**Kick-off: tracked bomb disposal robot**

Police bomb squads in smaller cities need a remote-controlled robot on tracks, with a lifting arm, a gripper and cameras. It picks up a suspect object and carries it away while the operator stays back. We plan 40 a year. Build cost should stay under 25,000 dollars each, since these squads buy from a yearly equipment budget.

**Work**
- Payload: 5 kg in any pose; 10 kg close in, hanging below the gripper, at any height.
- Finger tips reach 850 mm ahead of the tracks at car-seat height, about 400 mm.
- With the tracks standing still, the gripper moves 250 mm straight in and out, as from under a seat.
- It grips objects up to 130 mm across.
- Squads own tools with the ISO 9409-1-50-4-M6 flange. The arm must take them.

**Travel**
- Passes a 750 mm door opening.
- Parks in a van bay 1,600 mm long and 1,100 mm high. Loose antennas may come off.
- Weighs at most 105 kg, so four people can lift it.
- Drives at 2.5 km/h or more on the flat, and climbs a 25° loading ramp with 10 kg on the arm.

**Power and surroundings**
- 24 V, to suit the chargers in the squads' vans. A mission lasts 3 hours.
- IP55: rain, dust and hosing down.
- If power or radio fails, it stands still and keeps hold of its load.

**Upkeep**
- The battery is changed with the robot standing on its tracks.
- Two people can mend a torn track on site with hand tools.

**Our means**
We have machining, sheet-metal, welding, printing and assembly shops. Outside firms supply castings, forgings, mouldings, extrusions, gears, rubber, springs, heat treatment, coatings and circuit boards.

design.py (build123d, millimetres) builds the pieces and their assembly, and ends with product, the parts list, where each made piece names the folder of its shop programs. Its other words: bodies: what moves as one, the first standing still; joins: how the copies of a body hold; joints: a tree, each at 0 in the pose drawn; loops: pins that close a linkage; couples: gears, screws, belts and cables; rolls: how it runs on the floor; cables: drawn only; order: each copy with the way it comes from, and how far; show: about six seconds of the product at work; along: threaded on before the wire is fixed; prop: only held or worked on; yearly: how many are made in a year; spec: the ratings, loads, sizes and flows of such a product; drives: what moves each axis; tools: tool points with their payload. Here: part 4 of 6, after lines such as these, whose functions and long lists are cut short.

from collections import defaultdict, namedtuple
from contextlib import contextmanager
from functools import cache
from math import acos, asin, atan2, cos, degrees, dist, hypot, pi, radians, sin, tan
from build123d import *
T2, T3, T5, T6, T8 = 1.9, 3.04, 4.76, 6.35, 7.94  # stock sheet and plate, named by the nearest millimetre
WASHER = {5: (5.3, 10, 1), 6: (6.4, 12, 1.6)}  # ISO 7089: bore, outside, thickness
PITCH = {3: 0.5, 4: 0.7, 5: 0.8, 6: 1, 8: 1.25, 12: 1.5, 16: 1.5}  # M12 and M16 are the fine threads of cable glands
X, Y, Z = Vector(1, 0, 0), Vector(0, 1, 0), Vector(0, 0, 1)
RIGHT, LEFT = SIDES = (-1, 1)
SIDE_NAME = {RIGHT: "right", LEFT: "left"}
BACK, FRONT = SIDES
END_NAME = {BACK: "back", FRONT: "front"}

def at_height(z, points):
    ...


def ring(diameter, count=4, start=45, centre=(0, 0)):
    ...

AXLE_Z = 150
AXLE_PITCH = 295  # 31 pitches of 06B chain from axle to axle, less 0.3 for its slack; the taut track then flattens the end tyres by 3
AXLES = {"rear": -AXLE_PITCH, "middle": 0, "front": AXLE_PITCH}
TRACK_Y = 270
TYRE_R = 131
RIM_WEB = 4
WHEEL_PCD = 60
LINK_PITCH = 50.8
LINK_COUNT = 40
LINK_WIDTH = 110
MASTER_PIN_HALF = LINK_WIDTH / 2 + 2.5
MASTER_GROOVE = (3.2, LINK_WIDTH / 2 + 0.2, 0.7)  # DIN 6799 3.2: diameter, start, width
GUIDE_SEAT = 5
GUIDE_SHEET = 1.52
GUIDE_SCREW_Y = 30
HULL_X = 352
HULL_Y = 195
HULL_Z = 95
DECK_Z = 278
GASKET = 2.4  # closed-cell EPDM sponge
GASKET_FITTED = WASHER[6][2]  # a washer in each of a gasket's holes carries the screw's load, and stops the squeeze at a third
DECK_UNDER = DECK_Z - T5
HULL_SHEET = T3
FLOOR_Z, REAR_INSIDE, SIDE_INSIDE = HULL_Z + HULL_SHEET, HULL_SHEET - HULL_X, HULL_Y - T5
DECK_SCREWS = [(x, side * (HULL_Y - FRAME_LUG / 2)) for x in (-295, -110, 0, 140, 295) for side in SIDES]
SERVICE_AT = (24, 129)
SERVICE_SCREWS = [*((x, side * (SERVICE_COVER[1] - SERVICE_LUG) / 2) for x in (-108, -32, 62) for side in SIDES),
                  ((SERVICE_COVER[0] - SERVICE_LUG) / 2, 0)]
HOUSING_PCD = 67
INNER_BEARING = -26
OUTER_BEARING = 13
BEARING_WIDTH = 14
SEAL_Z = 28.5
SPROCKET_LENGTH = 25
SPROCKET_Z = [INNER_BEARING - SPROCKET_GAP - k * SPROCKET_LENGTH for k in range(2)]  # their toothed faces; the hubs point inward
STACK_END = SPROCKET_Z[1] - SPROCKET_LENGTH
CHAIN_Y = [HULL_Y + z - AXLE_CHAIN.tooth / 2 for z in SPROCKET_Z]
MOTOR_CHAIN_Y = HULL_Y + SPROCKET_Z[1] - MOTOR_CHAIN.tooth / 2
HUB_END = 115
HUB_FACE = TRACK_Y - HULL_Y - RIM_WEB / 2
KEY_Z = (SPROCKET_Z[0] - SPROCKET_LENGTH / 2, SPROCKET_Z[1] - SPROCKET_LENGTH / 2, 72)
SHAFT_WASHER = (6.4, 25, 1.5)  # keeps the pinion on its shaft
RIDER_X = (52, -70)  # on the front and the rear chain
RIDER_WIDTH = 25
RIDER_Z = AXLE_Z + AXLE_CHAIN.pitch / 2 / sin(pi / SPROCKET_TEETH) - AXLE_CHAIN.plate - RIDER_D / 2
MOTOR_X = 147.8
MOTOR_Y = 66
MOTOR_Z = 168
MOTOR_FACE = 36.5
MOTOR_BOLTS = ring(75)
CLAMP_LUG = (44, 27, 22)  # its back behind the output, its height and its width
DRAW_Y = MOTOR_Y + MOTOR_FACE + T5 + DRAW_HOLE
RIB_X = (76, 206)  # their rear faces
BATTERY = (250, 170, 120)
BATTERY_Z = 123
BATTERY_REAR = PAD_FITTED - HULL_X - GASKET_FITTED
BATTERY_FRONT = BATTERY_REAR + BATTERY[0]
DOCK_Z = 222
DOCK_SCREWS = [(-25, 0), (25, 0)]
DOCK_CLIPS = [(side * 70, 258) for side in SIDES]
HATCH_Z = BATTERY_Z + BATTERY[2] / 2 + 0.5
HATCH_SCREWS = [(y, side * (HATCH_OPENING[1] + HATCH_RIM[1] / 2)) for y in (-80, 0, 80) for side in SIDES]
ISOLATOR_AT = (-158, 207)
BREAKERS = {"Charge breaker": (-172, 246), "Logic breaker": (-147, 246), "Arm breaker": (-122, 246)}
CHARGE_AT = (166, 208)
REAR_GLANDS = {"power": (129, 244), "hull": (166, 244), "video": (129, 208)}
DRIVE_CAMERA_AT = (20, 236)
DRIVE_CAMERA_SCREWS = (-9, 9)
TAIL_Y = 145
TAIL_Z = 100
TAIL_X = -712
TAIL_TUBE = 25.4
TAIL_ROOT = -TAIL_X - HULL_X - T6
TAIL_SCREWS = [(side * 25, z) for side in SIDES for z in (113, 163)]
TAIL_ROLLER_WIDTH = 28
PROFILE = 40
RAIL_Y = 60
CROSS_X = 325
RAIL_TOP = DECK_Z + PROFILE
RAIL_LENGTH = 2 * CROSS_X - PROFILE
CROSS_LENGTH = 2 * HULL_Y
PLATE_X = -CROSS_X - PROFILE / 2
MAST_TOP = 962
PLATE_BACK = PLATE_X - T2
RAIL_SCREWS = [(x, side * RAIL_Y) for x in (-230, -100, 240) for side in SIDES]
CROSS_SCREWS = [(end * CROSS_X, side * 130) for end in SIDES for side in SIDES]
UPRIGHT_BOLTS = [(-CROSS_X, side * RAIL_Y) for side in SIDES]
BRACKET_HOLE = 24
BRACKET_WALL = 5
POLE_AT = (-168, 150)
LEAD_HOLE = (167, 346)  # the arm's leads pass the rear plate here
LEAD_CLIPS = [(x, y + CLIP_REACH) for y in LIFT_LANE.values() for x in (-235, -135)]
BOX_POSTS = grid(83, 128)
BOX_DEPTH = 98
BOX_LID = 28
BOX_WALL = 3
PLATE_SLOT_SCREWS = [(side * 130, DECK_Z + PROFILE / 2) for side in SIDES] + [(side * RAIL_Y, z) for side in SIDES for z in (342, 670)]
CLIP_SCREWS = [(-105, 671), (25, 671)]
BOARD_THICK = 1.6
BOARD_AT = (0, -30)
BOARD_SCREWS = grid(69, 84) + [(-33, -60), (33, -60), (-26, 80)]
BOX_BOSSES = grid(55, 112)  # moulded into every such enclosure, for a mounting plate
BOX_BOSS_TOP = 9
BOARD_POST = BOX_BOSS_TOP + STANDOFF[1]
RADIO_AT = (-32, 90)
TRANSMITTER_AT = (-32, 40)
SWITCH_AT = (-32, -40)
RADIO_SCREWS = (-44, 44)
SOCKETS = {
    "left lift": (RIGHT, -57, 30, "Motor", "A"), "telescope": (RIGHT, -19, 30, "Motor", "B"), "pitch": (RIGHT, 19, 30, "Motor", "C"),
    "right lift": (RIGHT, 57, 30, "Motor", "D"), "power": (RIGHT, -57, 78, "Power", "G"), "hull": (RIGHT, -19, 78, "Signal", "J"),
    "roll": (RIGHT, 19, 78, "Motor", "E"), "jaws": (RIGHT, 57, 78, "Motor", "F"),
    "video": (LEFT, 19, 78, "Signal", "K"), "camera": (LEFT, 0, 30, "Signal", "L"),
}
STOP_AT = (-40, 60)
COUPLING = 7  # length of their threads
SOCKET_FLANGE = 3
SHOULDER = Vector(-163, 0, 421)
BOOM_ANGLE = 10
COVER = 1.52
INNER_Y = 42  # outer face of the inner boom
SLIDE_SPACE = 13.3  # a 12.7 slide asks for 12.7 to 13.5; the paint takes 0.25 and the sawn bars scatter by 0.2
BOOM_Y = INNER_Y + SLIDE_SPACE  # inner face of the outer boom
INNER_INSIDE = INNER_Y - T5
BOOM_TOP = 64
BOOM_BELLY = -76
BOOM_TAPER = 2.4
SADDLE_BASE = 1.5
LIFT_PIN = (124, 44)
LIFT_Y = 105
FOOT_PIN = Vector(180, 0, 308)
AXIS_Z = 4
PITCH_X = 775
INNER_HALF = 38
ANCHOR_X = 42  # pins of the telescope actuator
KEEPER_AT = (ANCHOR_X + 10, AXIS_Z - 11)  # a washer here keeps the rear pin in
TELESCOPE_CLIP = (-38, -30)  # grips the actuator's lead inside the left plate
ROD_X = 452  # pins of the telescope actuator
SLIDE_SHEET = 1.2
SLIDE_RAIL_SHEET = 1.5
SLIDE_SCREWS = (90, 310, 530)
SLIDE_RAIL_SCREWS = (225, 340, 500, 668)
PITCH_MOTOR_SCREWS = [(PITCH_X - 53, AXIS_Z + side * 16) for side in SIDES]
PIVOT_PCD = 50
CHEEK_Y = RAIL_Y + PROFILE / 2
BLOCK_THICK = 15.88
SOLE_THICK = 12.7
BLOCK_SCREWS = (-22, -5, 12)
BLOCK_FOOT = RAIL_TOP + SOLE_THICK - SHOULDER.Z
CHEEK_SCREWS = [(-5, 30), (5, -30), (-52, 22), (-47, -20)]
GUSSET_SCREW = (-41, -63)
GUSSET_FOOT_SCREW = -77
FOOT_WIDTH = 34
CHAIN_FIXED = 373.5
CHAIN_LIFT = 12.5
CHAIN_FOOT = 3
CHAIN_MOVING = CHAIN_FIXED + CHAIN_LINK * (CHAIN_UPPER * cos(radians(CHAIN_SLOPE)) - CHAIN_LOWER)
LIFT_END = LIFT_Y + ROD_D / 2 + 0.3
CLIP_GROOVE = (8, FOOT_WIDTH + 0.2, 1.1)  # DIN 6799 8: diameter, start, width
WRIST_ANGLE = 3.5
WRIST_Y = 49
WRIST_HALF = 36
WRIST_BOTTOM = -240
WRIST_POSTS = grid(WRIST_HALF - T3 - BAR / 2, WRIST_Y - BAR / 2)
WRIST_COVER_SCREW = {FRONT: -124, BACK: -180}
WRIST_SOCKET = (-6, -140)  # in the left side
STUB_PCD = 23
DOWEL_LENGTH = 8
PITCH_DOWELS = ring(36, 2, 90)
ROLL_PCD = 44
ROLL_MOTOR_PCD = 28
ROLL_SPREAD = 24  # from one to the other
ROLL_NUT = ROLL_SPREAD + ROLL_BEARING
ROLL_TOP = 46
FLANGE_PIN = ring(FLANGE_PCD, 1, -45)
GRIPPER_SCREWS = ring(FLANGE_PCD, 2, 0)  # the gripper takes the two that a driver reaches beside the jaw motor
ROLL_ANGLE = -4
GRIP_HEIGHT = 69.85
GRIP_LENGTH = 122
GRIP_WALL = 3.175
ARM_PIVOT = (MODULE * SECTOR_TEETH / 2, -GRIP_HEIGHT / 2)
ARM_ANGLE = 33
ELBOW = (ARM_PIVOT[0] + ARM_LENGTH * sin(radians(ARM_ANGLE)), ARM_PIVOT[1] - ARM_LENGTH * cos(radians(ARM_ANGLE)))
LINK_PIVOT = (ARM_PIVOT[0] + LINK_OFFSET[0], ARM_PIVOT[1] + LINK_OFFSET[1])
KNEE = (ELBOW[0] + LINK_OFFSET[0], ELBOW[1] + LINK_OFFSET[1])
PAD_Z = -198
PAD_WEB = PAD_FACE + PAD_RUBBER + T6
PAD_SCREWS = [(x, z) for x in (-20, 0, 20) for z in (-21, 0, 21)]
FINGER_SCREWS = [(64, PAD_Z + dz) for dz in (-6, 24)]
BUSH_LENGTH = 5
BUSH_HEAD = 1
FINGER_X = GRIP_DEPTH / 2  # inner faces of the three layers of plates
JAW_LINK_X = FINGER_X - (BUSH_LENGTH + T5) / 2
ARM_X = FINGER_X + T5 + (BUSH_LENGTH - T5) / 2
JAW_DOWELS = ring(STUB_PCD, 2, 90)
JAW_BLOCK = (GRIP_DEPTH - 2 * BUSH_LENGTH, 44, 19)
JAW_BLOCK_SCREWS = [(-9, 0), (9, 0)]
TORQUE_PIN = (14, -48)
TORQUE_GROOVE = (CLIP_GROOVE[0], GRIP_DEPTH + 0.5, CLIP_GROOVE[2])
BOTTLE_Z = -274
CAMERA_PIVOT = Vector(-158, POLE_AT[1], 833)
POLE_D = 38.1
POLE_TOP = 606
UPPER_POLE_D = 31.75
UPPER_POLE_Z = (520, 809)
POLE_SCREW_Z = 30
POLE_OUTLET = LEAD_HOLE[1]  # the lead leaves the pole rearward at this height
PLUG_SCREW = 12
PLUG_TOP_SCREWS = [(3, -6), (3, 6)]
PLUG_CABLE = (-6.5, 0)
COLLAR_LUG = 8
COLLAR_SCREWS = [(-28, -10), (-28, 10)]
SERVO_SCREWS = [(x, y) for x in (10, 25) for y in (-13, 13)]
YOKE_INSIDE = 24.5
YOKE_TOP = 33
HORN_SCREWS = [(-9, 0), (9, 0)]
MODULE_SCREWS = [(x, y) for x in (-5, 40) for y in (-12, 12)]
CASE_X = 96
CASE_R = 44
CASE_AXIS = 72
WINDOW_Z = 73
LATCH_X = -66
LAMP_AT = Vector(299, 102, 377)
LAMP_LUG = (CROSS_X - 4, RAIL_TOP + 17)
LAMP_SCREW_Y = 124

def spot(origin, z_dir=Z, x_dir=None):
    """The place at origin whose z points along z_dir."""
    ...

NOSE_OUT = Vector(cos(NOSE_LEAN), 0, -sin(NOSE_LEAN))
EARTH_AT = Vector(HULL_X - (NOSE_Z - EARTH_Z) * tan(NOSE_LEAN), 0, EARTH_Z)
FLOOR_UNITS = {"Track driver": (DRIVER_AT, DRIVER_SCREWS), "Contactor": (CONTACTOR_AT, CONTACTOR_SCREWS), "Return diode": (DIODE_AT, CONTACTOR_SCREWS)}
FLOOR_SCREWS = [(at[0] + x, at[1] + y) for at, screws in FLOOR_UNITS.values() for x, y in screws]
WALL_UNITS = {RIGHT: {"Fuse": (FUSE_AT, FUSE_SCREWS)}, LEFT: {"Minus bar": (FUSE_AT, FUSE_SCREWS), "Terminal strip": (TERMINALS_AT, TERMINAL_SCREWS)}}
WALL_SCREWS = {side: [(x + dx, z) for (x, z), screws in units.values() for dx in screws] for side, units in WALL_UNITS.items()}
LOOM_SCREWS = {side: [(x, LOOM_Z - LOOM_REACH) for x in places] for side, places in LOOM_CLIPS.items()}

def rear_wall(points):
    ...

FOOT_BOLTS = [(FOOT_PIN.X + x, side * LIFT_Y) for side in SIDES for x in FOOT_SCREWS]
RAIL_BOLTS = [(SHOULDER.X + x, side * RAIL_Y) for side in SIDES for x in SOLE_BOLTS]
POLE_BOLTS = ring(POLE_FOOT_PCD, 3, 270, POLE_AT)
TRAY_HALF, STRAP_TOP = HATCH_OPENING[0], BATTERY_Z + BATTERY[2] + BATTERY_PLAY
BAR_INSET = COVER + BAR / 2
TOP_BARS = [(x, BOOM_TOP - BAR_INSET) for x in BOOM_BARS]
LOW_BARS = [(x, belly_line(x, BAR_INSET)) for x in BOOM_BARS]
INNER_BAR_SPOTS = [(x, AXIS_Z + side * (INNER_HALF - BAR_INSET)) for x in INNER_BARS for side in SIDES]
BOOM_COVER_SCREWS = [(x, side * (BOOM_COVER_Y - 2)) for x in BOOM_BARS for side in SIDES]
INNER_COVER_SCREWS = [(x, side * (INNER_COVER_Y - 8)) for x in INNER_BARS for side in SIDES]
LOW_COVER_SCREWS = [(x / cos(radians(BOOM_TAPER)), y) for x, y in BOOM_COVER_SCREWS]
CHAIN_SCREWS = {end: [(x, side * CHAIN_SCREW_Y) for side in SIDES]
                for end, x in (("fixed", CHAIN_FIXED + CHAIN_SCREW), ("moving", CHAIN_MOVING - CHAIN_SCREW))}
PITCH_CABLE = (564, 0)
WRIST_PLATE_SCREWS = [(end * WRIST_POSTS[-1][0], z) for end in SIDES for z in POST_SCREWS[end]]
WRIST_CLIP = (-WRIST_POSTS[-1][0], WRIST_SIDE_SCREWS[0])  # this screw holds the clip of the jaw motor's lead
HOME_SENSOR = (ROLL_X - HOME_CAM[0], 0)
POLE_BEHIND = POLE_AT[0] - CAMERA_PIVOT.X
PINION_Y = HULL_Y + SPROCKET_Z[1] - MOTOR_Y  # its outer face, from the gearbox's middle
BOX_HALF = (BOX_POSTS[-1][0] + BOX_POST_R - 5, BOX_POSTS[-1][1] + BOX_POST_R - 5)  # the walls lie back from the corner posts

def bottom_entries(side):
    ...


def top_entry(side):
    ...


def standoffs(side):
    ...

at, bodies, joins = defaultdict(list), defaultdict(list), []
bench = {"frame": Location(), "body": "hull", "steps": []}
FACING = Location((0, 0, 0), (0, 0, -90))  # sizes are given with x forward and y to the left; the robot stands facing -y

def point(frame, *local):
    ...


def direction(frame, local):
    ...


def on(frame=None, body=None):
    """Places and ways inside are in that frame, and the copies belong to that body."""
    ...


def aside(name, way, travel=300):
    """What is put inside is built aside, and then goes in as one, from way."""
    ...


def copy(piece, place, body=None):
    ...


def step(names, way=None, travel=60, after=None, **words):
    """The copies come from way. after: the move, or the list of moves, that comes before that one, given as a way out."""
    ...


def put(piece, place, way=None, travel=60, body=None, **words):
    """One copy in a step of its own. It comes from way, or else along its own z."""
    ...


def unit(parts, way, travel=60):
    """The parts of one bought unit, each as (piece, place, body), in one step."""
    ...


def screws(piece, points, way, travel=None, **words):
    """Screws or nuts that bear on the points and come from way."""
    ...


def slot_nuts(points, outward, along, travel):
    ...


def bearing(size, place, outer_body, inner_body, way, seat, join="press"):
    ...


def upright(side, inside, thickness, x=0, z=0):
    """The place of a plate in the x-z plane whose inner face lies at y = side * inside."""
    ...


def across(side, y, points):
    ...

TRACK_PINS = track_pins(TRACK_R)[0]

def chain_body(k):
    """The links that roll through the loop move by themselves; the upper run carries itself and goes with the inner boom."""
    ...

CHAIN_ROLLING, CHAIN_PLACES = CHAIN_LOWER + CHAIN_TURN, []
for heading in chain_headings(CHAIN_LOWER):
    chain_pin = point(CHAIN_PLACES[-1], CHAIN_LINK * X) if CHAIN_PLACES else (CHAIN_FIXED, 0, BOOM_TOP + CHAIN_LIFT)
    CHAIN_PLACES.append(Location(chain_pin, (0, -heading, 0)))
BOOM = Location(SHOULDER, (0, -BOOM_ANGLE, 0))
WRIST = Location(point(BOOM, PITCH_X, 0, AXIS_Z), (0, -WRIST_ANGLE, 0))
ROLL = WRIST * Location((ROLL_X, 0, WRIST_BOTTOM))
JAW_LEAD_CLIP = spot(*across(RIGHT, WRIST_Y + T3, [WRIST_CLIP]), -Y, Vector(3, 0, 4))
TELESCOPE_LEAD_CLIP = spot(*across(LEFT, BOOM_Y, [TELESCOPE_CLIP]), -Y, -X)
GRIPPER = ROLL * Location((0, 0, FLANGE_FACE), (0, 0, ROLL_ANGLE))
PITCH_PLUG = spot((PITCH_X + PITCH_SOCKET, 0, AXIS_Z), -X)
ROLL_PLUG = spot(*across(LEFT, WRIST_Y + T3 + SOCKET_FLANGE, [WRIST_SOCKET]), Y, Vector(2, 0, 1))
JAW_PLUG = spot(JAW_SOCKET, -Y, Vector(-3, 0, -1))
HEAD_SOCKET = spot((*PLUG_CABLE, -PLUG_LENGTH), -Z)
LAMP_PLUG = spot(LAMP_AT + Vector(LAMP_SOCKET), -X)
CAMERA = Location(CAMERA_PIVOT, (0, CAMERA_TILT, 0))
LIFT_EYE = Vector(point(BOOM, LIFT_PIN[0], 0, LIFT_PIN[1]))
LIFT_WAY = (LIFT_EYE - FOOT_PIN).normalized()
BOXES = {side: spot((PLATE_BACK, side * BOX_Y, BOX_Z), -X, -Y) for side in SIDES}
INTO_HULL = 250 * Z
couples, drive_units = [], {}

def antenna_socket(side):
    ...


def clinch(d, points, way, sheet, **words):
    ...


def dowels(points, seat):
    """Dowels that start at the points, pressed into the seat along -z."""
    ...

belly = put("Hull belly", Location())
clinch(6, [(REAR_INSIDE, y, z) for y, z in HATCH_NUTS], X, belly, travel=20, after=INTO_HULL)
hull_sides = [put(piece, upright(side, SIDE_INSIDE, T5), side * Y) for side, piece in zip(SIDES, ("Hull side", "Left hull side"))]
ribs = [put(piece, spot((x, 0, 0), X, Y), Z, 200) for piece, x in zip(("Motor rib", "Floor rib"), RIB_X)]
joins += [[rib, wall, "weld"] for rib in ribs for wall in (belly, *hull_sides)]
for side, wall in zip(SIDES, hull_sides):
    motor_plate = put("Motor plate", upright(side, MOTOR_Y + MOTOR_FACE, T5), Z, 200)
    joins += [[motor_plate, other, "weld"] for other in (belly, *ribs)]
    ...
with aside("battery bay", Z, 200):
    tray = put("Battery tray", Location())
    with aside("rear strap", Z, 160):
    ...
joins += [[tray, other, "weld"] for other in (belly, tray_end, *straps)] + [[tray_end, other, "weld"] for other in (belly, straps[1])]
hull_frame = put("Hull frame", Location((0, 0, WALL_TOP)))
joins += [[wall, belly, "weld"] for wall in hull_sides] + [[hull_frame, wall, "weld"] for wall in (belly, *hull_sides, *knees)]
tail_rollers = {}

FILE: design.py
for side in SIDES:
    with on(Location((TAIL_X, side * TAIL_Y, TAIL_Z))):
        with aside(f"{SIDE_NAME[side]} tail", -X):
            arm = put("Tail arm", Location())
            tail_plate = put("Tail plate", spot((TAIL_ROOT, 0, -TAIL_Z), X, Y))
            tail_gusset = put("Tail gusset", spot((TAIL_ROOT, T5 / 2, TAIL_TUBE / 2), -Y))
            joins += [[tail_plate, arm, "weld"], [tail_gusset, arm, "weld"], [tail_gusset, tail_plate, "weld"]]
    screws("Seal screw M6x25", [(-HULL_X - T6, side * TAIL_Y + y, z) for y, z in TAIL_SCREWS], -X)
    screws("Lock nut M6", [(REAR_INSIDE + T8, side * TAIL_Y + y, z) for y, z in TAIL_SCREWS], X)
    for end in SIDES:
        place = spot((TAIL_X, side * TAIL_Y + end * TAIL_TUBE / 2, TAIL_Z), end * Y)
        roller = f"{SIDE_NAME[side]} {'outer' if end == side else 'inner'} roller"
        unit([("Tail roller", place, roller), ("Roller core", place)], end * Y)
        tail_rollers[roller] = list(place.position)
    reach = TAIL_TUBE / 2 + TAIL_ROLLER_WIDTH
    screws("Button screw M8x90", [(TAIL_X, side * (TAIL_Y + reach), TAIL_Z)], side * Y)
    screws("Lock nut M8", [(TAIL_X, side * (TAIL_Y - reach), TAIL_Z)], -side * Y)

# ---------------------------------------------------------------- axles and sprockets
sprockets = {}
for side in SIDES:
    name = SIDE_NAME[side]
    for axle, x in AXLES.items():
        wheel = f"{name} {axle} wheel"
        with on(spot((x, side * HULL_Y, AXLE_Z), side * Y)):
            put("Housing gasket", Location(), travel=10)
            with aside(f"{name} {axle} axle", Z, 100):
                housing = put("Axle housing", Location())
                inner_rings = [bearing("6204", Location((0, 0, OUTER_BEARING)), "hull", wheel, Z, housing)]
                put("Axle spacer", Location((0, 0, INNER_BEARING + BEARING_WIDTH)), -Z, body=wheel)
                inner_rings.append(bearing("6204", Location((0, 0, INNER_BEARING)), "hull", wheel, -Z, housing))
                joins.append([put("Axle seal", Location((0, 0, SEAL_Z))), housing, "press"])
                shaft = put("Axle", Location(), travel=130, body=wheel)
                joins += [[inner, shaft, "press"] for inner in inner_rings]
            from_above = Vector(direction(bench["frame"].inverse(), Z)) * INTO_HULL.Z
            screws("Button screw M5x12", at_height(-T5, ring(HOUSING_PCD)), -Z, 40, after=from_above)
            with on(body=wheel):
                rear, off_axle = axle == "rear", INNER_BEARING - STACK_END + 2
                put("Rear spacer" if rear else "Sprocket ring", Location((0, 0, SPROCKET_Z[rear])), -Z, off_axle, after=from_above)
                for plane in range(rear, 2):
                    put("Key", Location((0, 0, KEY_Z[plane])), X, 8)
                    piece = "Drive sprocket" if (axle, plane) == ("front", 1) else "Sprocket"
                    sprockets[side, axle, plane] = put(piece, spot((0, 0, SPROCKET_Z[plane]), -Z), -Z, SPROCKET_Z[plane] - STACK_END + 2,
                                                       after=[(4 if rear else -4) * X, from_above])
                put("Axle washer", Location((0, 0, STACK_END - T3)), -Z, 10)
                screws("Button screw M8x16", [(0, 0, STACK_END - T3)], -Z)

# ---------------------------------------------------------------- electrics in the hull
with on(spot((BATTERY_FRONT + T2, 0, 0), X, Y)):
    put("Battery plug", Location((0, DOCK_Z, 0)), Z, 30, after=INTO_HULL.Z * Y)
    screws("Button screw M4x8", [(y, DOCK_Z, -T2) for y, _ in DOCK_SCREWS], -Z)
    step([copy("Lead clip", Location((y, z, 0), (0, 0, 180))) for y, z in DOCK_CLIPS], Y)
    screws("Button screw M5x12", at_height(2, DOCK_CLIPS), Z)
    screws("Lock nut M5", at_height(-T2, DOCK_CLIPS), -Z)
step([copy("Loom clip", Location((x, y, STRAP_TOP + T2), (0, 0, 90))) for x, y in strap_studs], Z)
screws("Lock nut M5", at_height(STRAP_TOP + T2 + 2, strap_studs), Z)
put("Isolator", spot((REAR_INSIDE, *ISOLATOR_AT), -X), X, 55, after=[15 * Y, INTO_HULL])
put("Panel nut", spot((-HULL_X, *ISOLATOR_AT), -X), travel=45)
put("Charge socket", spot((-HULL_X, *CHARGE_AT), -X), travel=25)
screws("Gland M16", rear_wall(REAR_GLANDS.values()), -X)
screws("Thin nut M16", [(REAR_INSIDE, y, z) for y, z in (CHARGE_AT, *REAR_GLANDS.values())], X, 20, after=[-8 * Y, INTO_HULL])
for piece, place in BREAKERS.items():
    put(piece, spot((REAR_INSIDE, *place), -X, Z), X, 36, after=[12 * Y, INTO_HULL])
screws("Thin nut M12", rear_wall(BREAKERS.values()), -X)
for side in SIDES:
    for piece, (place, _) in WALL_UNITS[side].items():
        put(piece, spot(*across(side, SIDE_INSIDE, [place]), -side * Y), -side * Y, 24, after=INTO_HULL)
    screws("Black seal screw M4x10", across(side, HULL_Y, WALL_SCREWS[side]), side * Y)
    step([copy("Loom clip", spot(place, -side * Y, side * X)) for place in across(side, SIDE_INSIDE, LOOM_SCREWS[side])], -side * Y, 24, INTO_HULL)
    screws("Black seal screw M5x14", across(side, HULL_Y, LOOM_SCREWS[side]), side * Y)
    screws("Lock nut M5", across(side, SIDE_INSIDE - 2, LOOM_SCREWS[side]), -side * Y, 24, after=INTO_HULL)
for piece, (place, _) in FLOOR_UNITS.items():
    put(piece, Location((*place, FLOOR_Z)), travel=200)
screws("Seal screw M4x10", at_height(HULL_Z, FLOOR_SCREWS), -Z)
screws("Seal screw M5x12", [EARTH_AT], NOSE_OUT)
screws("Lock nut M5", [EARTH_AT - NOSE_OUT * HULL_SHEET], -NOSE_OUT, 10)
put("Drive camera", spot((HULL_X, *DRIVE_CAMERA_AT), X))
screws("Button screw M3x8", [(HULL_X - HULL_SHEET, DRIVE_CAMERA_AT[0] + y, DRIVE_CAMERA_AT[1]) for y in DRIVE_CAMERA_SCREWS], -X, 25, after=INTO_HULL)

# ---------------------------------------------------------------- riders, motors and chains
for side in SIDES:
    name = SIDE_NAME[side]
    output = f"{name} motor shaft"
    for x, y in zip(RIDER_X, CHAIN_Y):
        put("Rider nut", upright(side, y + RIDER_WIDTH / 2 + T3, T6, x, RIDER_Z), Z, 56, after=[-side * 12 * Y, INTO_HULL])
        put("Chain rider", spot((x, side * (y - RIDER_WIDTH / 2), RIDER_Z), side * Y), Z, 200)
        screws("Hex bolt M8x35", [(x, side * (y - RIDER_WIDTH / 2), RIDER_Z)], -side * Y)
    with on(Location((MOTOR_X, side * MOTOR_Y, MOTOR_Z))):
        put("Motor clamp", spot((0, side * (MOTOR_FACE + T5), 0), side * Y), Z, 200)
        screws("Hex bolt M6x45", [(T3 - CLAMP_LUG[0], side * (DRAW_Y - MOTOR_Y), 0)], X)
        screws("Lock nut M6", [(RIB_X[0] - MOTOR_X, side * (DRAW_Y - MOTOR_Y), 0)], -X, 16)
        drive_units[name] = step([copy("Track motor", Location()), copy("Track motor shaft", spot((0, 0, 0), side * Y), output)], -side * Y,
                                 PINION_Y - MOTOR_FACE + 1, INTO_HULL)
        screws("Hex bolt M6x16", across(side, MOTOR_FACE + T5 + T3, MOTOR_BOLTS), side * Y)  # a spanner reaches them between plate and chain
        with on(body=output):
            pinion = put("Pinion", spot((0, side * PINION_Y, 0), -side * Y), side * Y, SPROCKET_LENGTH + 2, after=INTO_HULL)
            put("Shaft washer", spot((0, side * PINION_Y, 0), side * Y), travel=10)
            screws("Button screw M6x12", [(0, side * (PINION_Y + SHAFT_WASHER[2]), 0)], side * Y)
    to_motor = Vector(MOTOR_X - AXLE_PITCH, 0, MOTOR_Z - AXLE_Z)
    chains = [step([copy(piece, place)], in_place="wound")[0] for piece, place in (
        ("Motor chain", spot((AXLE_PITCH, side * MOTOR_CHAIN_Y, AXLE_Z), Y, to_motor)),
        ("Axle chain", spot((0, side * CHAIN_Y[0], AXLE_Z), Y)),
        ("Axle chain", spot((-AXLE_PITCH, side * CHAIN_Y[1], AXLE_Z), Y)),
    )]
    couples += [
        {"follows": f"{name} motor", "drive": f"{name} front", "between": [sprockets[side, "front", 1], pinion], "belt": chains[0]},
        {"follows": f"{name} middle", "drive": f"{name} front", "between": [sprockets[side, "front", 0], sprockets[side, "middle", 0]],
         "belt": chains[1]},
        {"follows": f"{name} rear", "drive": f"{name} middle", "between": [sprockets[side, "middle", 1], sprockets[side, "rear", 1]],
         "belt": chains[2]},
    ]

# ---------------------------------------------------------------- inner boom, outer boom and shoulder
# Each cover is screwed to its bars first, which clocks them; everything is then screwed to the left plate as it goes on.
pitch_rings = {}


def build_inner_boom():
    sides = {LEFT: put("Left inner side", upright(LEFT, INNER_INSIDE, T5))}
    pitch_axis, lean = Location((PITCH_X, 0, AXIS_Z)), radians(WRIST_ANGLE - BOOM_ANGLE)
    drive_units["pitch"] = unit([("Pitch motor", pitch_axis),
                                 ("Pitch output", spot(pitch_axis.position, Y, Vector(cos(lean), 0, sin(lean))), "wrist"),
                                 ("Pitch cover", pitch_axis)], -Y, 90)[:2]
    screws("Button screw M5x12", across(LEFT, INNER_Y, PITCH_MOTOR_SCREWS), Y)
    put("Unit plug", PITCH_PLUG, travel=12)
    for level, piece in ((1, "Inner top"), (-1, "Inner bottom")):
        face, bars = AXIS_Z + level * INNER_HALF, [(x, z) for x, z in INNER_BAR_SPOTS if level * (z - AXIS_Z) > 0]
        with aside(piece.lower(), level * Z, 60):
            sheet = put(piece, Location((0, 0, min(face, face - level * COVER))))
            if level > 0:
                clinch(4, at_height(face - COVER, CHAIN_SCREWS["moving"]), -Z, sheet)
                joins.append([put("Grommet", Location((*PITCH_CABLE, face - COVER))), sheet, "snap"])
            step([copy("Inner bar", Location((x, 0, z))) for x, z in bars], -level * Z)
            screws("Button screw M4x10", at_height(face, INNER_COVER_SCREWS), level * Z)
        screws("Button screw M5x12", across(LEFT, INNER_Y, bars), Y)
    put("Rod anchor", spot((ROD_X, INNER_INSIDE, AXIS_Z), -Y))
    screws("Sunk screw M5x12", [(ROD_X, INNER_Y, AXIS_Z)], Y)
    put("Dowel 10x40", spot((ROD_X, 20, AXIS_Z), -Y))
    drive_units["telescope"] = unit([("Telescope actuator", spot((ANCHOR_X, 0, AXIS_Z), -Z), "boom"),
                                     ("Telescope rod", Location((ROD_X, 0, AXIS_Z)))], -Y, 80)
    with aside("right inner side", -Y, 60):
        sides[RIGHT] = put("Right inner side", upright(RIGHT, INNER_INSIDE, T5))
        put("Rod anchor", spot((ROD_X, -INNER_INSIDE, AXIS_Z), Y))
        screws("Sunk screw M5x12", [(ROD_X, -INNER_Y, AXIS_Z)], -Y)
    screws("Button screw M5x12", across(RIGHT, INNER_Y, INNER_BAR_SPOTS + PITCH_MOTOR_SCREWS), -Y)
    for side in SIDES:
        pitch_rings[side] = bearing("6802", spot((PITCH_X, side * INNER_Y, AXIS_Z), -side * Y), "inner boom", "wrist", side * Y, sides[side], "glue")
        with on(BOOM * spot((0, side * INNER_Y, AXIS_Z), side * Y)):
            with aside(f"{SIDE_NAME[side]} slide", Z, 60):
                channel, _ = unit([("Slide channel", Location(), "boom"), ("Slide rail", Location())], Z)
                with on(body="boom"):
                    clinch(5, [(x, 0, SLIDE_SPACE - SLIDE_SHEET) for x in SLIDE_SCREWS], -Z, channel)
            screws("Button screw M4x6", [(x, 0, SLIDE_RAIL_SHEET) for x in SLIDE_RAIL_SCREWS], Z, 20)


def side_plate_screws(side, piece, points):
    screws(piece, across(side, BOOM_Y + T5, points), side * Y)


def build_outer_boom():
    slide_screws = [(x, AXIS_Z) for x in SLIDE_SCREWS]
    put("Left boom side", upright(LEFT, BOOM_Y, T5), Y)
    side_plate_screws(LEFT, "Sunk screw M5x8", slide_screws)
    put("Anchor pin", spot((ANCHOR_X, BOOM_Y, AXIS_Z), -Y), Y, 90)
    put("Pinion washer", spot(*across(LEFT, BOOM_Y + T5, [KEEPER_AT]), Y), travel=10)
    screws("Button screw M5x8", across(LEFT, BOOM_Y + T5 + 1.2, [KEEPER_AT]), Y)
    put("Lead clip", TELESCOPE_LEAD_CLIP)
    screws("Button screw M5x6", across(LEFT, BOOM_Y - 2, [TELESCOPE_CLIP]), -Y)
    with aside("pivot", -Y, 200):
        pivot_tube = put("Pivot tube", spot((0, 0, 0), Y))
        put("Shoulder spacer", spot((0, 0, 0), Y), travel=120, body="hull")
        for side in SIDES:
            bearing("6004", spot((0, side * BOOM_Y, 0), -side * Y), "boom", "hull", side * Y, pivot_tube)
    side_plate_screws(LEFT, "Sunk screw M4x12", ring(PIVOT_PCD))
    with aside("boom top", Z, 60):
        sheet = put("Boom top", Location((0, 0, BOOM_TOP - COVER)))
        clinch(4, at_height(BOOM_TOP - COVER, CHAIN_SCREWS["fixed"]), -Z, sheet)
        step([copy("Boom bar", Location((x, 0, z))) for x, z in TOP_BARS], -Z)
        saddled = [(x, y) for x, y in BOOM_COVER_SCREWS if x < CHAIN_FIXED]
        step([copy("Cable saddle", Location((x, y, BOOM_TOP), (0, 0, 180 * (y < 0)))) for x, y in saddled], Z)
        screws("Button screw M4x10", [(x, y, BOOM_TOP + SADDLE_BASE * ((x, y) in saddled)) for x, y in BOOM_COVER_SCREWS], Z)
    side_plate_screws(LEFT, "Button screw M5x12", TOP_BARS)
    with aside("boom bottom", -Z, 60):
        sloped, shift = Location((0, 0, BOOM_BELLY), (0, -BOOM_TAPER, 0)), BAR_INSET * tan(radians(BOOM_TAPER))
        put("Boom bottom", sloped * Location((shift, 0, 0)))
        step([copy("Boom bar", Location((x, 0, z), (0, -BOOM_TAPER, 0))) for x, z in LOW_BARS], Z)
        with on(BOOM * sloped):
            screws("Button screw M4x10", [(x + shift, y, 0) for x, y in LOW_COVER_SCREWS], -Z)
    side_plate_screws(LEFT, "Button screw M5x12", LOW_BARS)
    put("Lift shaft", spot((LIFT_PIN[0], 0, LIFT_PIN[1]), Y), -Y, 250)
    with aside("right boom side", -Y, 80):
        put("Right boom side", upright(RIGHT, BOOM_Y, T5))
        put("Boom anchor", spot((ANCHOR_X, -BOOM_Y, AXIS_Z), Y))
        side_plate_screws(RIGHT, "Sunk screw M5x12", [(ANCHOR_X, AXIS_Z)])
    for piece, points in (("Button screw M5x12", TOP_BARS + LOW_BARS), ("Sunk screw M4x12", ring(PIVOT_PCD)), ("Sunk screw M5x8", slide_screws)):
        side_plate_screws(RIGHT, piece, points)
    unit([("Chain bracket", Location(CHAIN_PLACES[0].position)),
          ("Chain bracket", Location((CHAIN_MOVING, 0, AXIS_Z + INNER_HALF + CHAIN_LIFT), (0, 0, 180)), "inner boom"),
          *((f"{'Inner' if k % 2 else 'Outer'} chain link", place, chain_body(k)) for k, place in enumerate(CHAIN_PLACES))], Z, 120)
    screws("Button screw M4x8", at_height(BOOM_TOP + CHAIN_FOOT, CHAIN_SCREWS["fixed"]), Z)
    with on(body="inner boom"):
        screws("Button screw M4x8", at_height(AXIS_Z + INNER_HALF + CHAIN_FOOT, CHAIN_SCREWS["moving"]), Z)


def build_shoulder():
    """Rings and blocks slide onto the shaft before they are bolted down, so that the shaft sets both bores in line."""
    put("Shoulder shaft", spot((0, 0, 0), Y), -Y, 2 * CHEEK_Y + 5)
    for side in SIDES:
        put("Shoulder ring", spot((0, side * BOOM_Y, 0), side * Y))
        with aside(f"{SIDE_NAME[side]} shoulder block", side * Y, 60):
            put("Shoulder block", upright(side, CHEEK_Y - BLOCK_THICK, BLOCK_THICK))
            put(f"{SIDE_NAME[side].title()} sole", Location((0, side * RAIL_Y, BLOCK_FOOT - SOLE_THICK)), -Z)
            screws("Sunk screw M6x25", [(x, side * (CHEEK_Y - BLOCK_THICK / 2), BLOCK_FOOT - SOLE_THICK) for x in BLOCK_SCREWS], -Z)


# ---------------------------------------------------------------- deck with its frame and the boom; the hull is wired before it goes on
put("Deck gasket", Location((0, 0, DECK_UNDER - GASKET_FITTED)))
screws("Washer M6", at_height(DECK_UNDER - GASKET_FITTED, DECK_SCREWS), Z)
with aside("deck", Z):
    deck = put("Deck", Location((0, 0, DECK_UNDER)))
    for side in SIDES:
        with on(Location((SERVICE_AT[0], side * SERVICE_AT[1], DECK_Z))):
            joins.append([put("Service gasket", Location()), deck, "glue"])
            screws("Washer M5", at_height(0, SERVICE_SCREWS), Z)
            put("Service cover", Location((0, 0, WASHER[5][2])))
            screws("Black seal screw M5x8", at_height(WASHER[5][2] + T2, SERVICE_SCREWS), Z)
        put("Deck rail", spot((-RAIL_LENGTH / 2, side * RAIL_Y, DECK_Z + PROFILE / 2), X), Z)
        slot_nuts([(SHOULDER.X + GUSSET_FOOT_SCREW, side * RAIL_Y, RAIL_TOP)], Z, X, RAIL_LENGTH)
    slot_nuts(at_height(DECK_Z, RAIL_SCREWS), -Z, X, RAIL_LENGTH)
    for end, piece in ((-1, "Rear rail"), (1, "Front rail")):
        put(piece, spot((end * CROSS_X, -HULL_Y, DECK_Z + PROFILE / 2), Y), Z)
    slot_nuts(at_height(DECK_Z, CROSS_SCREWS), -Z, Y, CROSS_LENGTH)
    slot_nuts([(-CROSS_X, side * (CHEEK_Y + BRACKET_HOLE), RAIL_TOP) for side in SIDES] + [(CROSS_X, LAMP_SCREW_Y, RAIL_TOP)], Z, Y, CROSS_LENGTH)
    slot_nuts([(PLATE_X, y, z) for y, z in PLATE_SLOT_SCREWS[:2]], -X, Y, CROSS_LENGTH)
    screws("Seal screw M6x16", at_height(DECK_UNDER, RAIL_SCREWS + CROSS_SCREWS), -Z)
    for side, post_name in ((RIGHT, "Upright"), (LEFT, "Mast")):
        put(post_name, Location((-CROSS_X, side * RAIL_Y, RAIL_TOP)))
        put("Actuator foot", Location((FOOT_PIN.X, side * LIFT_Y, DECK_Z)))
    screws("Seal screw M8x55", at_height(DECK_UNDER, UPRIGHT_BOLTS), -Z)
    screws("Seal screw M6x16", at_height(DECK_UNDER, FOOT_BOLTS), -Z)
    step([copy("Lead clip", Location((x, y, DECK_Z), (0, 0, 180))) for x, y in LEAD_CLIPS], Z)
    screws("Black screw M5x8", at_height(DECK_Z + 2, LEAD_CLIPS), Z)
    with aside("boom", Z):
        for frame, body, build in ((BOOM, "inner boom", build_inner_boom), (BOOM, "boom", build_outer_boom),
                                   (Location(SHOULDER), "hull", build_shoulder)):
            with on(frame, body):
                build()
    screws("Seal screw M8x55", at_height(DECK_UNDER, RAIL_BOLTS), -Z)
screws("Black seal screw M6x14", at_height(DECK_Z, DECK_SCREWS), Z)

# ---------------------------------------------------------------- shoulder cheeks and lift actuators
with on(Location(SHOULDER)):
    for side in SIDES:
        put("Shoulder cheek", upright(side, CHEEK_Y, T6), side * Y, 20)
        screws("Button screw M6x20", across(side, CHEEK_Y + T6, [(0, 0), *CHEEK_SCREWS]), side * Y)
        put(f"{SIDE_NAME[side].title()} gusset", Location((0, 0, RAIL_TOP - SHOULDER.Z)), side * Y, 42)
        screws("Button screw M6x12", [(GUSSET_FOOT_SCREW, side * RAIL_Y, RAIL_TOP + T2 - SHOULDER.Z)], Z)
        screws("Button screw M5x8", across(side, CHEEK_Y + T6 + T2, [GUSSET_SCREW]), side * Y)
for side in SIDES:
    name, offset, up = SIDE_NAME[side], side * LIFT_Y * Y, Y.cross(LIFT_WAY)
    drive_units[f"{name} lift"] = step([copy("Lift actuator", spot(FOOT_PIN + offset, up, LIFT_WAY), f"{name} lift case"),
                                        copy("Lift rod", spot(LIFT_EYE + offset, up, LIFT_WAY), f"{name} lift rod")],
                                       turn={"at": point(FACING, LIFT_EYE + offset), "axis": direction(FACING, Y), "angle": -20}, way=side * Y)
    with on(body="boom"):
        put("Pinion washer", spot(LIFT_EYE + side * LIFT_END * Y, side * Y), travel=8)
        screws("Button screw M5x10", [LIFT_EYE + side * (LIFT_END + 1.2) * Y], side * Y)
    with on(spot(FOOT_PIN + side * (LIFT_Y + FOOT_WIDTH / 2) * Y, -side * Y)):
        put("Foot pin", Location(), -Z, 45)
        put("E-clip", Location((0, 0, CLIP_GROOVE[1] + 0.05), (0, 0, -90 * side)), side * Y, 20)

# ---------------------------------------------------------------- wheels and tracks
for side in SIDES:
    name = SIDE_NAME[side]
    for axle, x in AXLES.items():
        with on(spot((x, side * HULL_Y, AXLE_Z), side * Y), f"{name} {axle} wheel"):
            put("Key", Location((0, 0, KEY_Z[2])), X, 8)
            put("Wheel hub", Location(), travel=90)
            middle = Location((0, 0, TRACK_Y - HULL_Y))
            unit([("Tyre", middle), ("Rim", middle)], Z, 100)
            screws("Hex bolt M8x16", at_height(HUB_FACE + RIM_WEB, ring(WHEEL_PCD)), Z, 60)
            put("Wheel washer", Location((0, 0, HUB_END)))
            screws("Cap screw M8x40", [(0, 0, HUB_END + T5)], Z)
    for end, first in ((FRONT, 0), (BACK, LINK_COUNT // 2)):  # each half is pinned on the bench, and laid round the tyres before they are blown up
        with aside(f"{name} track, {END_NAME[end]} half", end * X, 2 * (AXLE_PITCH + TYRE_R)):
            for k in range(first, first + LINK_COUNT // 2):
                a, b = TRACK_PINS[k], TRACK_PINS[(k + 1) % LINK_COUNT]
                along = Vector(b[0] - a[0], 0, b[1] - a[1]).normalized()
                with on(spot((a[0], side * TRACK_Y, a[1]), along.cross(Y), along)), aside(f"{name} track link {k + 1}", Z, 30 if k % 2 else 90):
                    link = put("Track link", Location())
                    joins.append([put("Track tread", Location(), travel=10), link, "overmould"])
                    if k % 2 == 0:
                        put("Track guide", spot((LINK_PITCH / 2, 0, -GUIDE_SEAT), -Z), travel=10)
                        screws("Tapping screw 3.5x9.5", [(LINK_PITCH / 2, edge * GUIDE_SCREW_Y, -GUIDE_SEAT - GUIDE_SHEET) for edge in SIDES], -Z)
                if k > first:
                    joins.append([*screws("Track pin", across(side, TRACK_Y + LINK_WIDTH / 2, [a]), side * Y, LINK_WIDTH + 5), link, "press"])
    for eye in across(side, TRACK_Y, TRACK_PINS[::LINK_COUNT // 2]):
        with on(spot(eye, side * Y)):
            put("Master pin", Location(), travel=2 * MASTER_PIN_HALF + 5)
            for end in SIDES:
                inward = side * Y if eye[2] > AXLE_Z else -side * Y
                put("Master clip", spot((0, 0, end * (MASTER_GROOVE[1] + 0.05)), end * Z, inward), -inward, 12)

# ---------------------------------------------------------------- wrist
with on(WRIST, "wrist"):
    for side in SIDES:
        with on(WRIST * spot((0, 0, 0), side * Y)), aside(f"{SIDE_NAME[side]} pitch stub", Z, 60):
            pitch_stub = put("Pitch stub", Location())
            dowels(at_height(WRIST_Y + T3 - DOWEL_LENGTH, PITCH_DOWELS), pitch_stub)
        joins.append([pitch_stub, pitch_rings[side], "press"])
    with aside("left wrist side", Y, 60):
        put("Left wrist side", upright(LEFT, WRIST_Y, T3))
        screws("Wrist socket", across(LEFT, WRIST_Y + T3, [WRIST_SOCKET]), Y)
        screws("Thin nut M12", across(LEFT, WRIST_Y, [WRIST_SOCKET]), -Y)
        put("Wrist plug", ROLL_PLUG, travel=12)
    screws("Button screw M4x8", across(LEFT, WRIST_Y + T3, ring(STUB_PCD, start=0)), Y)
    with aside("roll unit", -Y, 120):
        wrist_floor = put("Wrist floor", Location((0, 0, WRIST_BOTTOM - T5)))
        joins.append([put("Home sensor", Location((*HOME_SENSOR, WRIST_BOTTOM - T5))), wrist_floor, "glue"])
        with on(ROLL):
            with aside("roll housing", Z):
                roll_housing = put("Roll housing", Location())
                roll_rings = [bearing("6003", Location(), "wrist", "gripper", -Z, roll_housing)]
            screws("Sunk screw M4x12", at_height(-T5, ring(ROLL_PCD)), -Z)
        step([copy("Wrist post" if x > 0 else "Short wrist post", Location((x, y, WRIST_BOTTOM))) for x, y in WRIST_POSTS], Z)
        screws("Button screw M5x12", at_height(WRIST_BOTTOM - T5, WRIST_POSTS), -Z)
        with on(ROLL):
            turned_on = Location((0, 0, 0), (0, 0, ROLL_ANGLE))
            roll_shaft = put("Roll shaft", turned_on, -Z, body="gripper")
            put("Roll spacer", Location(), body="gripper")
            roll_rings.append(bearing("6003", Location((0, 0, ROLL_SPREAD)), "wrist", "gripper", Z, roll_housing))
            joins += [[inner, roll_shaft, "press"] for inner in roll_rings]
            put("Thin nut M16", Location((0, 0, ROLL_NUT)), body="gripper")
            seat = ROLL_TOP + T5
            with aside("roll motor", Z):
                drive_units["roll"] = unit([("Roll motor", Location((0, 0, seat))),
                                            ("Roll output", Location((0, 0, seat)) * turned_on, "gripper")], Z)
                put("Roll motor plate", Location((0, 0, seat - T5)), -Z, 30)
                screws("Sunk screw M3x10", at_height(seat - T5, ring(ROLL_MOTOR_PCD)), -Z)
            screws("Cap screw M4x12", at_height(seat, ring(ROLL_PCD, start=0)), Z)
    screws("Button screw M5x12", across(LEFT, WRIST_Y + T3, WRIST_PLATE_SCREWS), Y)
    put("Wrist side", upright(RIGHT, WRIST_Y, T3))
    screws("Button screw M4x8", across(RIGHT, WRIST_Y + T3, ring(STUB_PCD, start=0)), -Y)
    screws("Button screw M5x12", across(RIGHT, WRIST_Y + T3, WRIST_PLATE_SCREWS), -Y)
    put("Lead clip", JAW_LEAD_CLIP)
    screws("Button screw M5x8", across(RIGHT, WRIST_Y + T3 + 2, [WRIST_CLIP]), -Y)
    for end, piece in ((FRONT, "Wrist front"), (BACK, "Wrist back")):
        put(piece, spot((end * (WRIST_HALF - T3 / 2) - T3 / 2, 0, 0), X, Y), end * X, 30)
        screws("Button screw M5x12", [(end * WRIST_HALF, side * WRIST_POSTS[-1][1], WRIST_COVER_SCREW[end]) for side in SIDES], end * X)


# ---------------------------------------------------------------- gripper
def layer(end, inside, side, pivot=(0, 0), lean=0):
    """The place of a gripper plate at the front (end = 1) or back, on that side, swung outward by lean about its pivot."""
    start = end * (inside + T5 / 2) - side * T5 / 2
    return spot((start, side * pivot[0], pivot[1]), side * X, side * Y) * Location((0, 0, 0), (0, 0, lean))


def pivot_bush(x, side, centre, way, length, washer=True):
    with on(bench["frame"] * spot((x, side * centre[0], centre[1]), way * X)):
        put("Pivot bush", Location(), travel=10)
        if washer:
            put("Washer M5", Location((0, 0, BUSH_HEAD)), travel=10)
        screws(f"Button screw M5x{length}", [(0, 0, BUSH_HEAD + washer * WASHER[5][2])], Z)


arms = {}

with on(GRIPPER, "gripper"):
    with aside("gripper", -Z, 12):
        gripper_frame = put("Gripper frame", Location())
        joins.append([put("Flange pilot", Location()), gripper_frame, "press"])
        joins.append([put("Dowel 6x12", Location((*FLANGE_PIN[0], -GRIP_WALL - 1))), gripper_frame, "press"])
        jaw_axis = (0, -ARM_PIVOT[0], ARM_PIVOT[1])
        put("Link block", Location((0, 0, -GRIP_HEIGHT)), -Z, 20)
        screws("Cap screw M5x30", at_height(-GRIP_HEIGHT - JAW_BLOCK[2], JAW_BLOCK_SCREWS), -Z)
        screws("Lock nut M5", at_height(GRIP_WALL - GRIP_HEIGHT, JAW_BLOCK_SCREWS), Z, 12, after=GRIP_LENGTH * Y)
        drive_units["jaws"] = unit([("Jaw motor", Location()), ("Jaw output", spot(jaw_axis, X), "drive arms")], -Y, 130)
        with on(GRIPPER * spot((FINGER_X, *TORQUE_PIN), -X)):
            put("Torque pin", Location(), -Z, 95)
            put("E-clip", Location((0, 0, TORQUE_GROOVE[1] + 0.05)), -X, 20)
        for end in SIDES:
            joins.append([put("Jaw bearing", spot((end * FINGER_X, *jaw_axis[1:]), end * X), travel=10), gripper_frame, "press"])
            with on(GRIPPER * spot(jaw_axis, end * X), "drive arms"), aside(f"{END_NAME[end]} jaw stub", Z, 60):
                jaw_stub = put("Jaw stub", Location())
                dowels(at_height(ARM_X + T5 - DOWEL_LENGTH, JAW_DOWELS), jaw_stub)
            for side in SIDES:
                put("Jaw link", layer(end, JAW_LINK_X, side, LINK_PIVOT, ARM_ANGLE), end * X, 20, f"{SIDE_NAME[side]} {END_NAME[end]} link")
                pivot_bush(end * FINGER_X, side, LINK_PIVOT, end, 12, washer=False)
        for side in SIDES:
            with on(body=f"{SIDE_NAME[side]} finger"):
                with aside(f"{SIDE_NAME[side]} finger", side * Y, 80):
                    turn = Location((0, 0, 0), (0, 0, 90 - side * 90))
                    put("Pad carrier", turn)
                    pad = put("Pad plate", spot((0, side * PAD_WEB, PAD_Z), -side * Y))
                    screws("Button screw M3x8", [(x, side * (PAD_WEB + T3), PAD_Z + z) for x, z in PAD_SCREWS], side * Y)
                    joins.append([put("Pad rubber", spot((0, side * (PAD_WEB - T6), PAD_Z), -side * Y)), pad, "glue"])
                    for end in SIDES:
                        put("Finger", layer(end, FINGER_X, side), end * X)
                        screws("Button screw M5x16", [(end * (FINGER_X + T5), side * y, z) for y, z in FINGER_SCREWS], end * X)
                        screws("Lock nut M5", [(end * (FINGER_X - T3), side * y, z) for y, z in FINGER_SCREWS], -end * X, 10)
                for end in SIDES:
                    pivot_bush(end * (FINGER_X - BUSH_LENGTH), side, KNEE, -end, 12)
        for end in SIDES:
            with on(body="drive arms"):
                arms[RIGHT, end] = put("Drive arm", layer(end, ARM_X, RIGHT, ARM_PIVOT, ARM_ANGLE), end * X, 20)
                screws("Button screw M4x8", [(end * (ARM_X + T5), y, z) for y, z in ring(STUB_PCD, start=45, centre=jaw_axis[1:])], end * X)
            put("Idler spacer", spot((end * FINGER_X, *ARM_PIVOT), end * X), travel=3)
            arms[LEFT, end] = put("Idle arm", layer(end, ARM_X, LEFT, ARM_PIVOT, ARM_ANGLE), end * X, 20, f"{END_NAME[end]} idle arm")
            pivot_bush(end * (FINGER_X + T5 + BUSH_LENGTH), LEFT, ARM_PIVOT, end, 25)
            screws("Lock nut M5", [(end * (FINGER_X - GRIP_WALL), *ARM_PIVOT)], -end * X, 12, after=45 * Y)
            for side in SIDES:
                with on(body=f"{SIDE_NAME[side]} finger"):
                    pivot_bush(end * (FINGER_X + T5 + BUSH_LENGTH), side, ELBOW, end, 12)
    screws("Cap screw M6x12", at_height(-GRIP_WALL, GRIPPER_SCREWS), -Z, 100)
    put("Wrist plug", JAW_PLUG, travel=12)
    unit([(piece, Location((0, 0, BOTTLE_Z))) for piece in ("Bottle", "Bottle cap")], X, 150)

# ---------------------------------------------------------------- corner brackets, rear plate, boxes and antennas
for side in SIDES:
    slot_nuts([(PLATE_X, y, z) for y, z in PLATE_SLOT_SCREWS if y == side * RAIL_Y], -X, Z, MAST_TOP - RAIL_TOP)
    slot_nuts([(-CROSS_X, side * CHEEK_Y, RAIL_TOP + BRACKET_HOLE)], side * Y, Z, MAST_TOP - RAIL_TOP)
    put("Corner bracket", spot((-CROSS_X, side * CHEEK_Y, RAIL_TOP), Z, side * Y))
    screws("Button screw M6x16", [(-CROSS_X, side * (CHEEK_Y + BRACKET_HOLE), RAIL_TOP + BRACKET_WALL)], Z)
    screws("Button screw M6x16", [(-CROSS_X, side * (CHEEK_Y + BRACKET_WALL), RAIL_TOP + BRACKET_HOLE)], side * Y)
mast_cap = put("Mast cap", Location((-CROSS_X, RAIL_Y, MAST_TOP)))
screws("Sunk screw M8x20", [(-CROSS_X, RAIL_Y, MAST_TOP + T8)], Z)
WHIP_FOOT = Location((-CROSS_X, RAIL_Y, MAST_TOP + T8))
with aside("whip antenna", Z, 40):
    antenna_base = unit([("Antenna base", WHIP_FOOT), ("Whip", WHIP_FOOT), ("Whip coil", WHIP_FOOT)], Z)[0]
    magnet = put("Magnet", WHIP_FOOT, -Z, 10)
joins += [[magnet, antenna_base, "glue"], [magnet, mast_cap, "magnet"]]
rear_plate = put("Rear plate", spot((PLATE_BACK, 0, 0), X, Y), -X)
joins += [[put("Plate grommet", spot((PLATE_BACK, side * LEAD_HOLE[0], LEAD_HOLE[1]), X), -X, 10), rear_plate, "snap"] for side in SIDES]
screws("Black screw M6x12", [(PLATE_BACK, y, z) for y, z in PLATE_SLOT_SCREWS], -X)
for y, z in CLIP_SCREWS:
    put("Cable clip", spot((PLATE_BACK, y, z), -X, Y))
screws("Button screw M5x12", [(PLATE_X, y, z) for y, z in CLIP_SCREWS], X)
screws("Lock nut M5", [(PLATE_BACK - 2, y, z) for y, z in CLIP_SCREWS], -X)
for side, title, plate_name in ((RIGHT, "Control box", "Control plate"), (LEFT, "Video box", "Video plate")):
    sockets = [(spot((x, -BOX_HALF[1], depth), -Y), kind, key) for box, x, depth, kind, key in SOCKETS.values() if box == side]
    with on(BOXES[side]):
        with aside(title.lower(), Z):
            put(title, Location())
            with aside(plate_name.lower(), Z, 120):
                carrier = put(plate_name, Location((0, 0, BOX_BOSS_TOP)))
                posts = step([copy("Standoff M3x8", Location(place)) for place in at_height(BOX_BOSS_TOP, standoffs(side))], -Z, 12)
                joins += [[standoff, carrier, "press"] for standoff in posts]
            screws("Button screw M4x8", at_height(BOX_BOSS_TOP + T2, BOX_BOSSES), Z)
            for place, kind, key in sockets:
                put(f"{kind} socket {key}", place, travel=20)
            if side == RIGHT:
                put("Gland M12", spot(top_entry(side), Y))
                put("Controller board", Location((*BOARD_AT, BOARD_POST)), travel=120)
                screws("Button screw M3x8", [(BOARD_AT[0] + x, BOARD_AT[1] + y, BOARD_POST + BOARD_THICK) for x, y in BOARD_SCREWS], Z)
                units = {"Radio modem": RADIO_AT}
            else:
                unit([("Puck stem", spot(top_entry(side), Y)), ("Puck", spot(top_entry(side), Y))], Y)
                units = {"Video transmitter": TRANSMITTER_AT, "Video switch": SWITCH_AT}
            for piece, (x, y) in units.items():
                put(piece, Location((x, y, BOARD_POST)), travel=120)
                screws("Button screw M3x8", [(x + dx, y, BOARD_POST + 2) for dx in RADIO_SCREWS], Z)
            put("Antenna plug", spot(antenna_socket(side), X), travel=12)
        screws("Button screw M5x12", at_height(-T2, BOX_POSTS), -Z)
        if side == RIGHT:
            with aside("control box lid", Z):
                put("Control box lid", Location((0, 0, BOX_DEPTH)))
                put("Stop button", Location((*STOP_AT, BOX_DEPTH + BOX_LID)))
                put("Panel nut", spot((*STOP_AT, BOX_DEPTH + BOX_LID - BOX_WALL), -Z))
        else:
            put("Video box lid", Location((0, 0, BOX_DEPTH)))
        screws("Cap screw M5x30", at_height(BOX_DEPTH + BOX_LID - 10, BOX_POSTS), Z)
        step([copy(f"{kind} plug {key}", place) for place, kind, key in sockets], -Y, 20)

# ---------------------------------------------------------------- lamp, pole and camera
put("Lamp bracket", Location((CROSS_X, LAMP_AT.Y, RAIL_TOP)))
screws("Button screw M6x12", [(CROSS_X, LAMP_SCREW_Y, RAIL_TOP + T2)], Z)
unit([("Lamp", Location(LAMP_AT)), ("Lamp lens", Location(LAMP_AT))], X)
screws("Button screw M6x12", [(LAMP_LUG[0], LAMP_AT.Y + T2, LAMP_LUG[1])], Y)
put("Lamp plug", LAMP_PLUG, travel=12)
put("Pole foot", Location((*POLE_AT, DECK_Z)))
screws("Black screw M5x16", at_height(DECK_Z + 9, POLE_BOLTS), Z)
with on(Location((*POLE_AT, 0))):
    lower_pole = put("Lower pole", Location((0, 0, DECK_Z + 9)))
    for end in SIDES:
        screws("Button screw M3x8", [(end * 23.5, 0, DECK_Z + POLE_SCREW_Z)], end * X)
    joins.append([put("Pole bush", spot((T3 - POLE_D / 2, 0, POLE_OUTLET), -X), travel=10), lower_pole, "press"])
    collar = put("Pole collar", Location((0, 0, POLE_TOP), (0, 0, 40)))
with aside("camera head", Z):
    with on(Location((*POLE_AT, UPPER_POLE_Z[1]))):
        upper_pole = put("Upper pole", Location((0, 0, UPPER_POLE_Z[0] - UPPER_POLE_Z[1])))
        with aside("pole plug", Z, 90):
            pole_plug = put("Pole plug", Location())
            joins.append([put("Head socket", HEAD_SOCKET, travel=12), pole_plug, "glue"])
            put("Unit plug", HEAD_SOCKET * Location((0, 0, SOCKET_FLANGE)), travel=12)
        screws("Button screw M5x10", [(0, -UPPER_POLE_D / 2, -PLUG_SCREW)], -Y)
        tilt_base = put("Tilt base", Location((-POLE_BEHIND, 0, 0)))
        joins.append([put("Cable bush", Location(PLUG_CABLE), travel=10), tilt_base, "press"])
        screws("Sunk screw M3x8", at_height(T3, PLUG_TOP_SCREWS), Z)
    drive_units["camera"] = unit([("Tilt servo", Location(CAMERA_PIVOT)), ("Servo horns", CAMERA, "camera")], Z)
    screws("Button screw M3x8", [(CAMERA_PIVOT.X + x, CAMERA_PIVOT.Y + y, UPPER_POLE_Z[1]) for x, y in SERVO_SCREWS], -Z)
    with on(CAMERA, "camera"):
        with aside("camera housing", Z, 80):
            unit([("Camera tub", Location()), ("Camera window", spot((CASE_X - 2, 0, WINDOW_Z), X))], Z)
            put("Camera module", Location(), -X, 26, after=80 * Z)
            put("Tilt yoke", Location(), -Z)
            screws("Button screw M4x12", at_height(YOKE_TOP - T2, MODULE_SCREWS), -Z)
            unit([("Camera lid", Location()), ("Sun shield", Location((0, 0, CASE_AXIS))), ("Housing latch", spot((LATCH_X, -CASE_R, 0), -Y))], Z)
        for side in SIDES:
            screws("Button screw M5x10", [(0, side * (YOKE_INSIDE + T2), 0)], side * Y)
        screws("Button screw M3x6", across(LEFT, YOKE_INSIDE + T2, HORN_SCREWS), Y)
with on(Location((*POLE_AT, POLE_TOP), (0, 0, 40))):
    screws("Cap screw M4x25", across(RIGHT, COLLAR_LUG, COLLAR_SCREWS), -Y)
    screws("Lock nut M4", across(LEFT, COLLAR_LUG, COLLAR_SCREWS), Y)
joins += [[collar, lower_pole, "clamp"], [collar, upper_pole, "clamp"]]

# ---------------------------------------------------------------- battery, last and from behind, with the robot on its tracks
put("Battery", Location((BATTERY_REAR, 0, BATTERY_Z)), -X, BATTERY[0] + 20)
with on(spot((-HULL_X - GASKET_FITTED, 0, HATCH_Z), X, Y)):
    with aside("battery hatch", -Z, 40):
        hatch = put("Battery hatch", Location((0, 0, -T3)))
        captive = [put("Hatch gasket", Location((0, 0, GASKET_FITTED - GASKET))), *screws("Washer M6", at_height(0, HATCH_SCREWS), Z),
                   put("Battery pad", Location())]
        joins += [[piece, hatch, "glue"] for piece in captive]
    screws("Seal screw M6x12", at_height(-T3, HATCH_SCREWS), -Z)


def tapped(d, mouths, way, depth):
    """The tapped holes of a bought unit."""
    return [{"male": False, "d": d, "pitch": PITCH.get(d, 1.5), "from": list(mouth), "to": list(Vector(mouth) + way * depth)} for mouth in mouths]


def male(d, start, end):
    return [{"male": True, "d": d, "pitch": 1.5, "from": [0, 0, start], "to": [0, 0, end]}]


def coupling(d, mouth, way, is_male):
    """The fine thread of a circular connector."""
    return [{"male": is_male, "d": d, "pitch": 1, "from": list(mouth), "to": list(Vector(mouth) + way * (COUPLING + (not is_male)))}]


def box_threads(side):
    return (tapped(5, at_height(0, BOX_POSTS), Z, 14) + tapped(5, at_height(BOX_DEPTH, BOX_POSTS), -Z, 16)
            + tapped(4, at_height(BOX_BOSS_TOP, BOX_BOSSES), -Z, 7.5) + tapped(16, bottom_entries(side), Y, 6) + tapped(12, [top_entry(side)], -Y, 6))


def hinge(name, parent, child, place, axis, travel=None, **words):
    return {"name": name, "type": "hinge", "on": parent, "moves": child, "at": point(FACING, place), "axis": direction(FACING, axis),
            **({"range": travel} if travel else {}), **words}


def slide(name, parent, child, place, axis, travel=None, **words):
    return {**hinge(name, parent, child, place, axis, travel, **words), "type": "slide"}


def loop(first, second, place, axis):
    return {"between": [first, second], "at": point(FACING, place), "axis": direction(FACING, axis)}


def jaw_point(end, side, centre, x):
    return point(GRIPPER, end * (x + T5 / 2), side * centre[0], centre[1])


JAW_AXIS = direction(GRIPPER, -X)
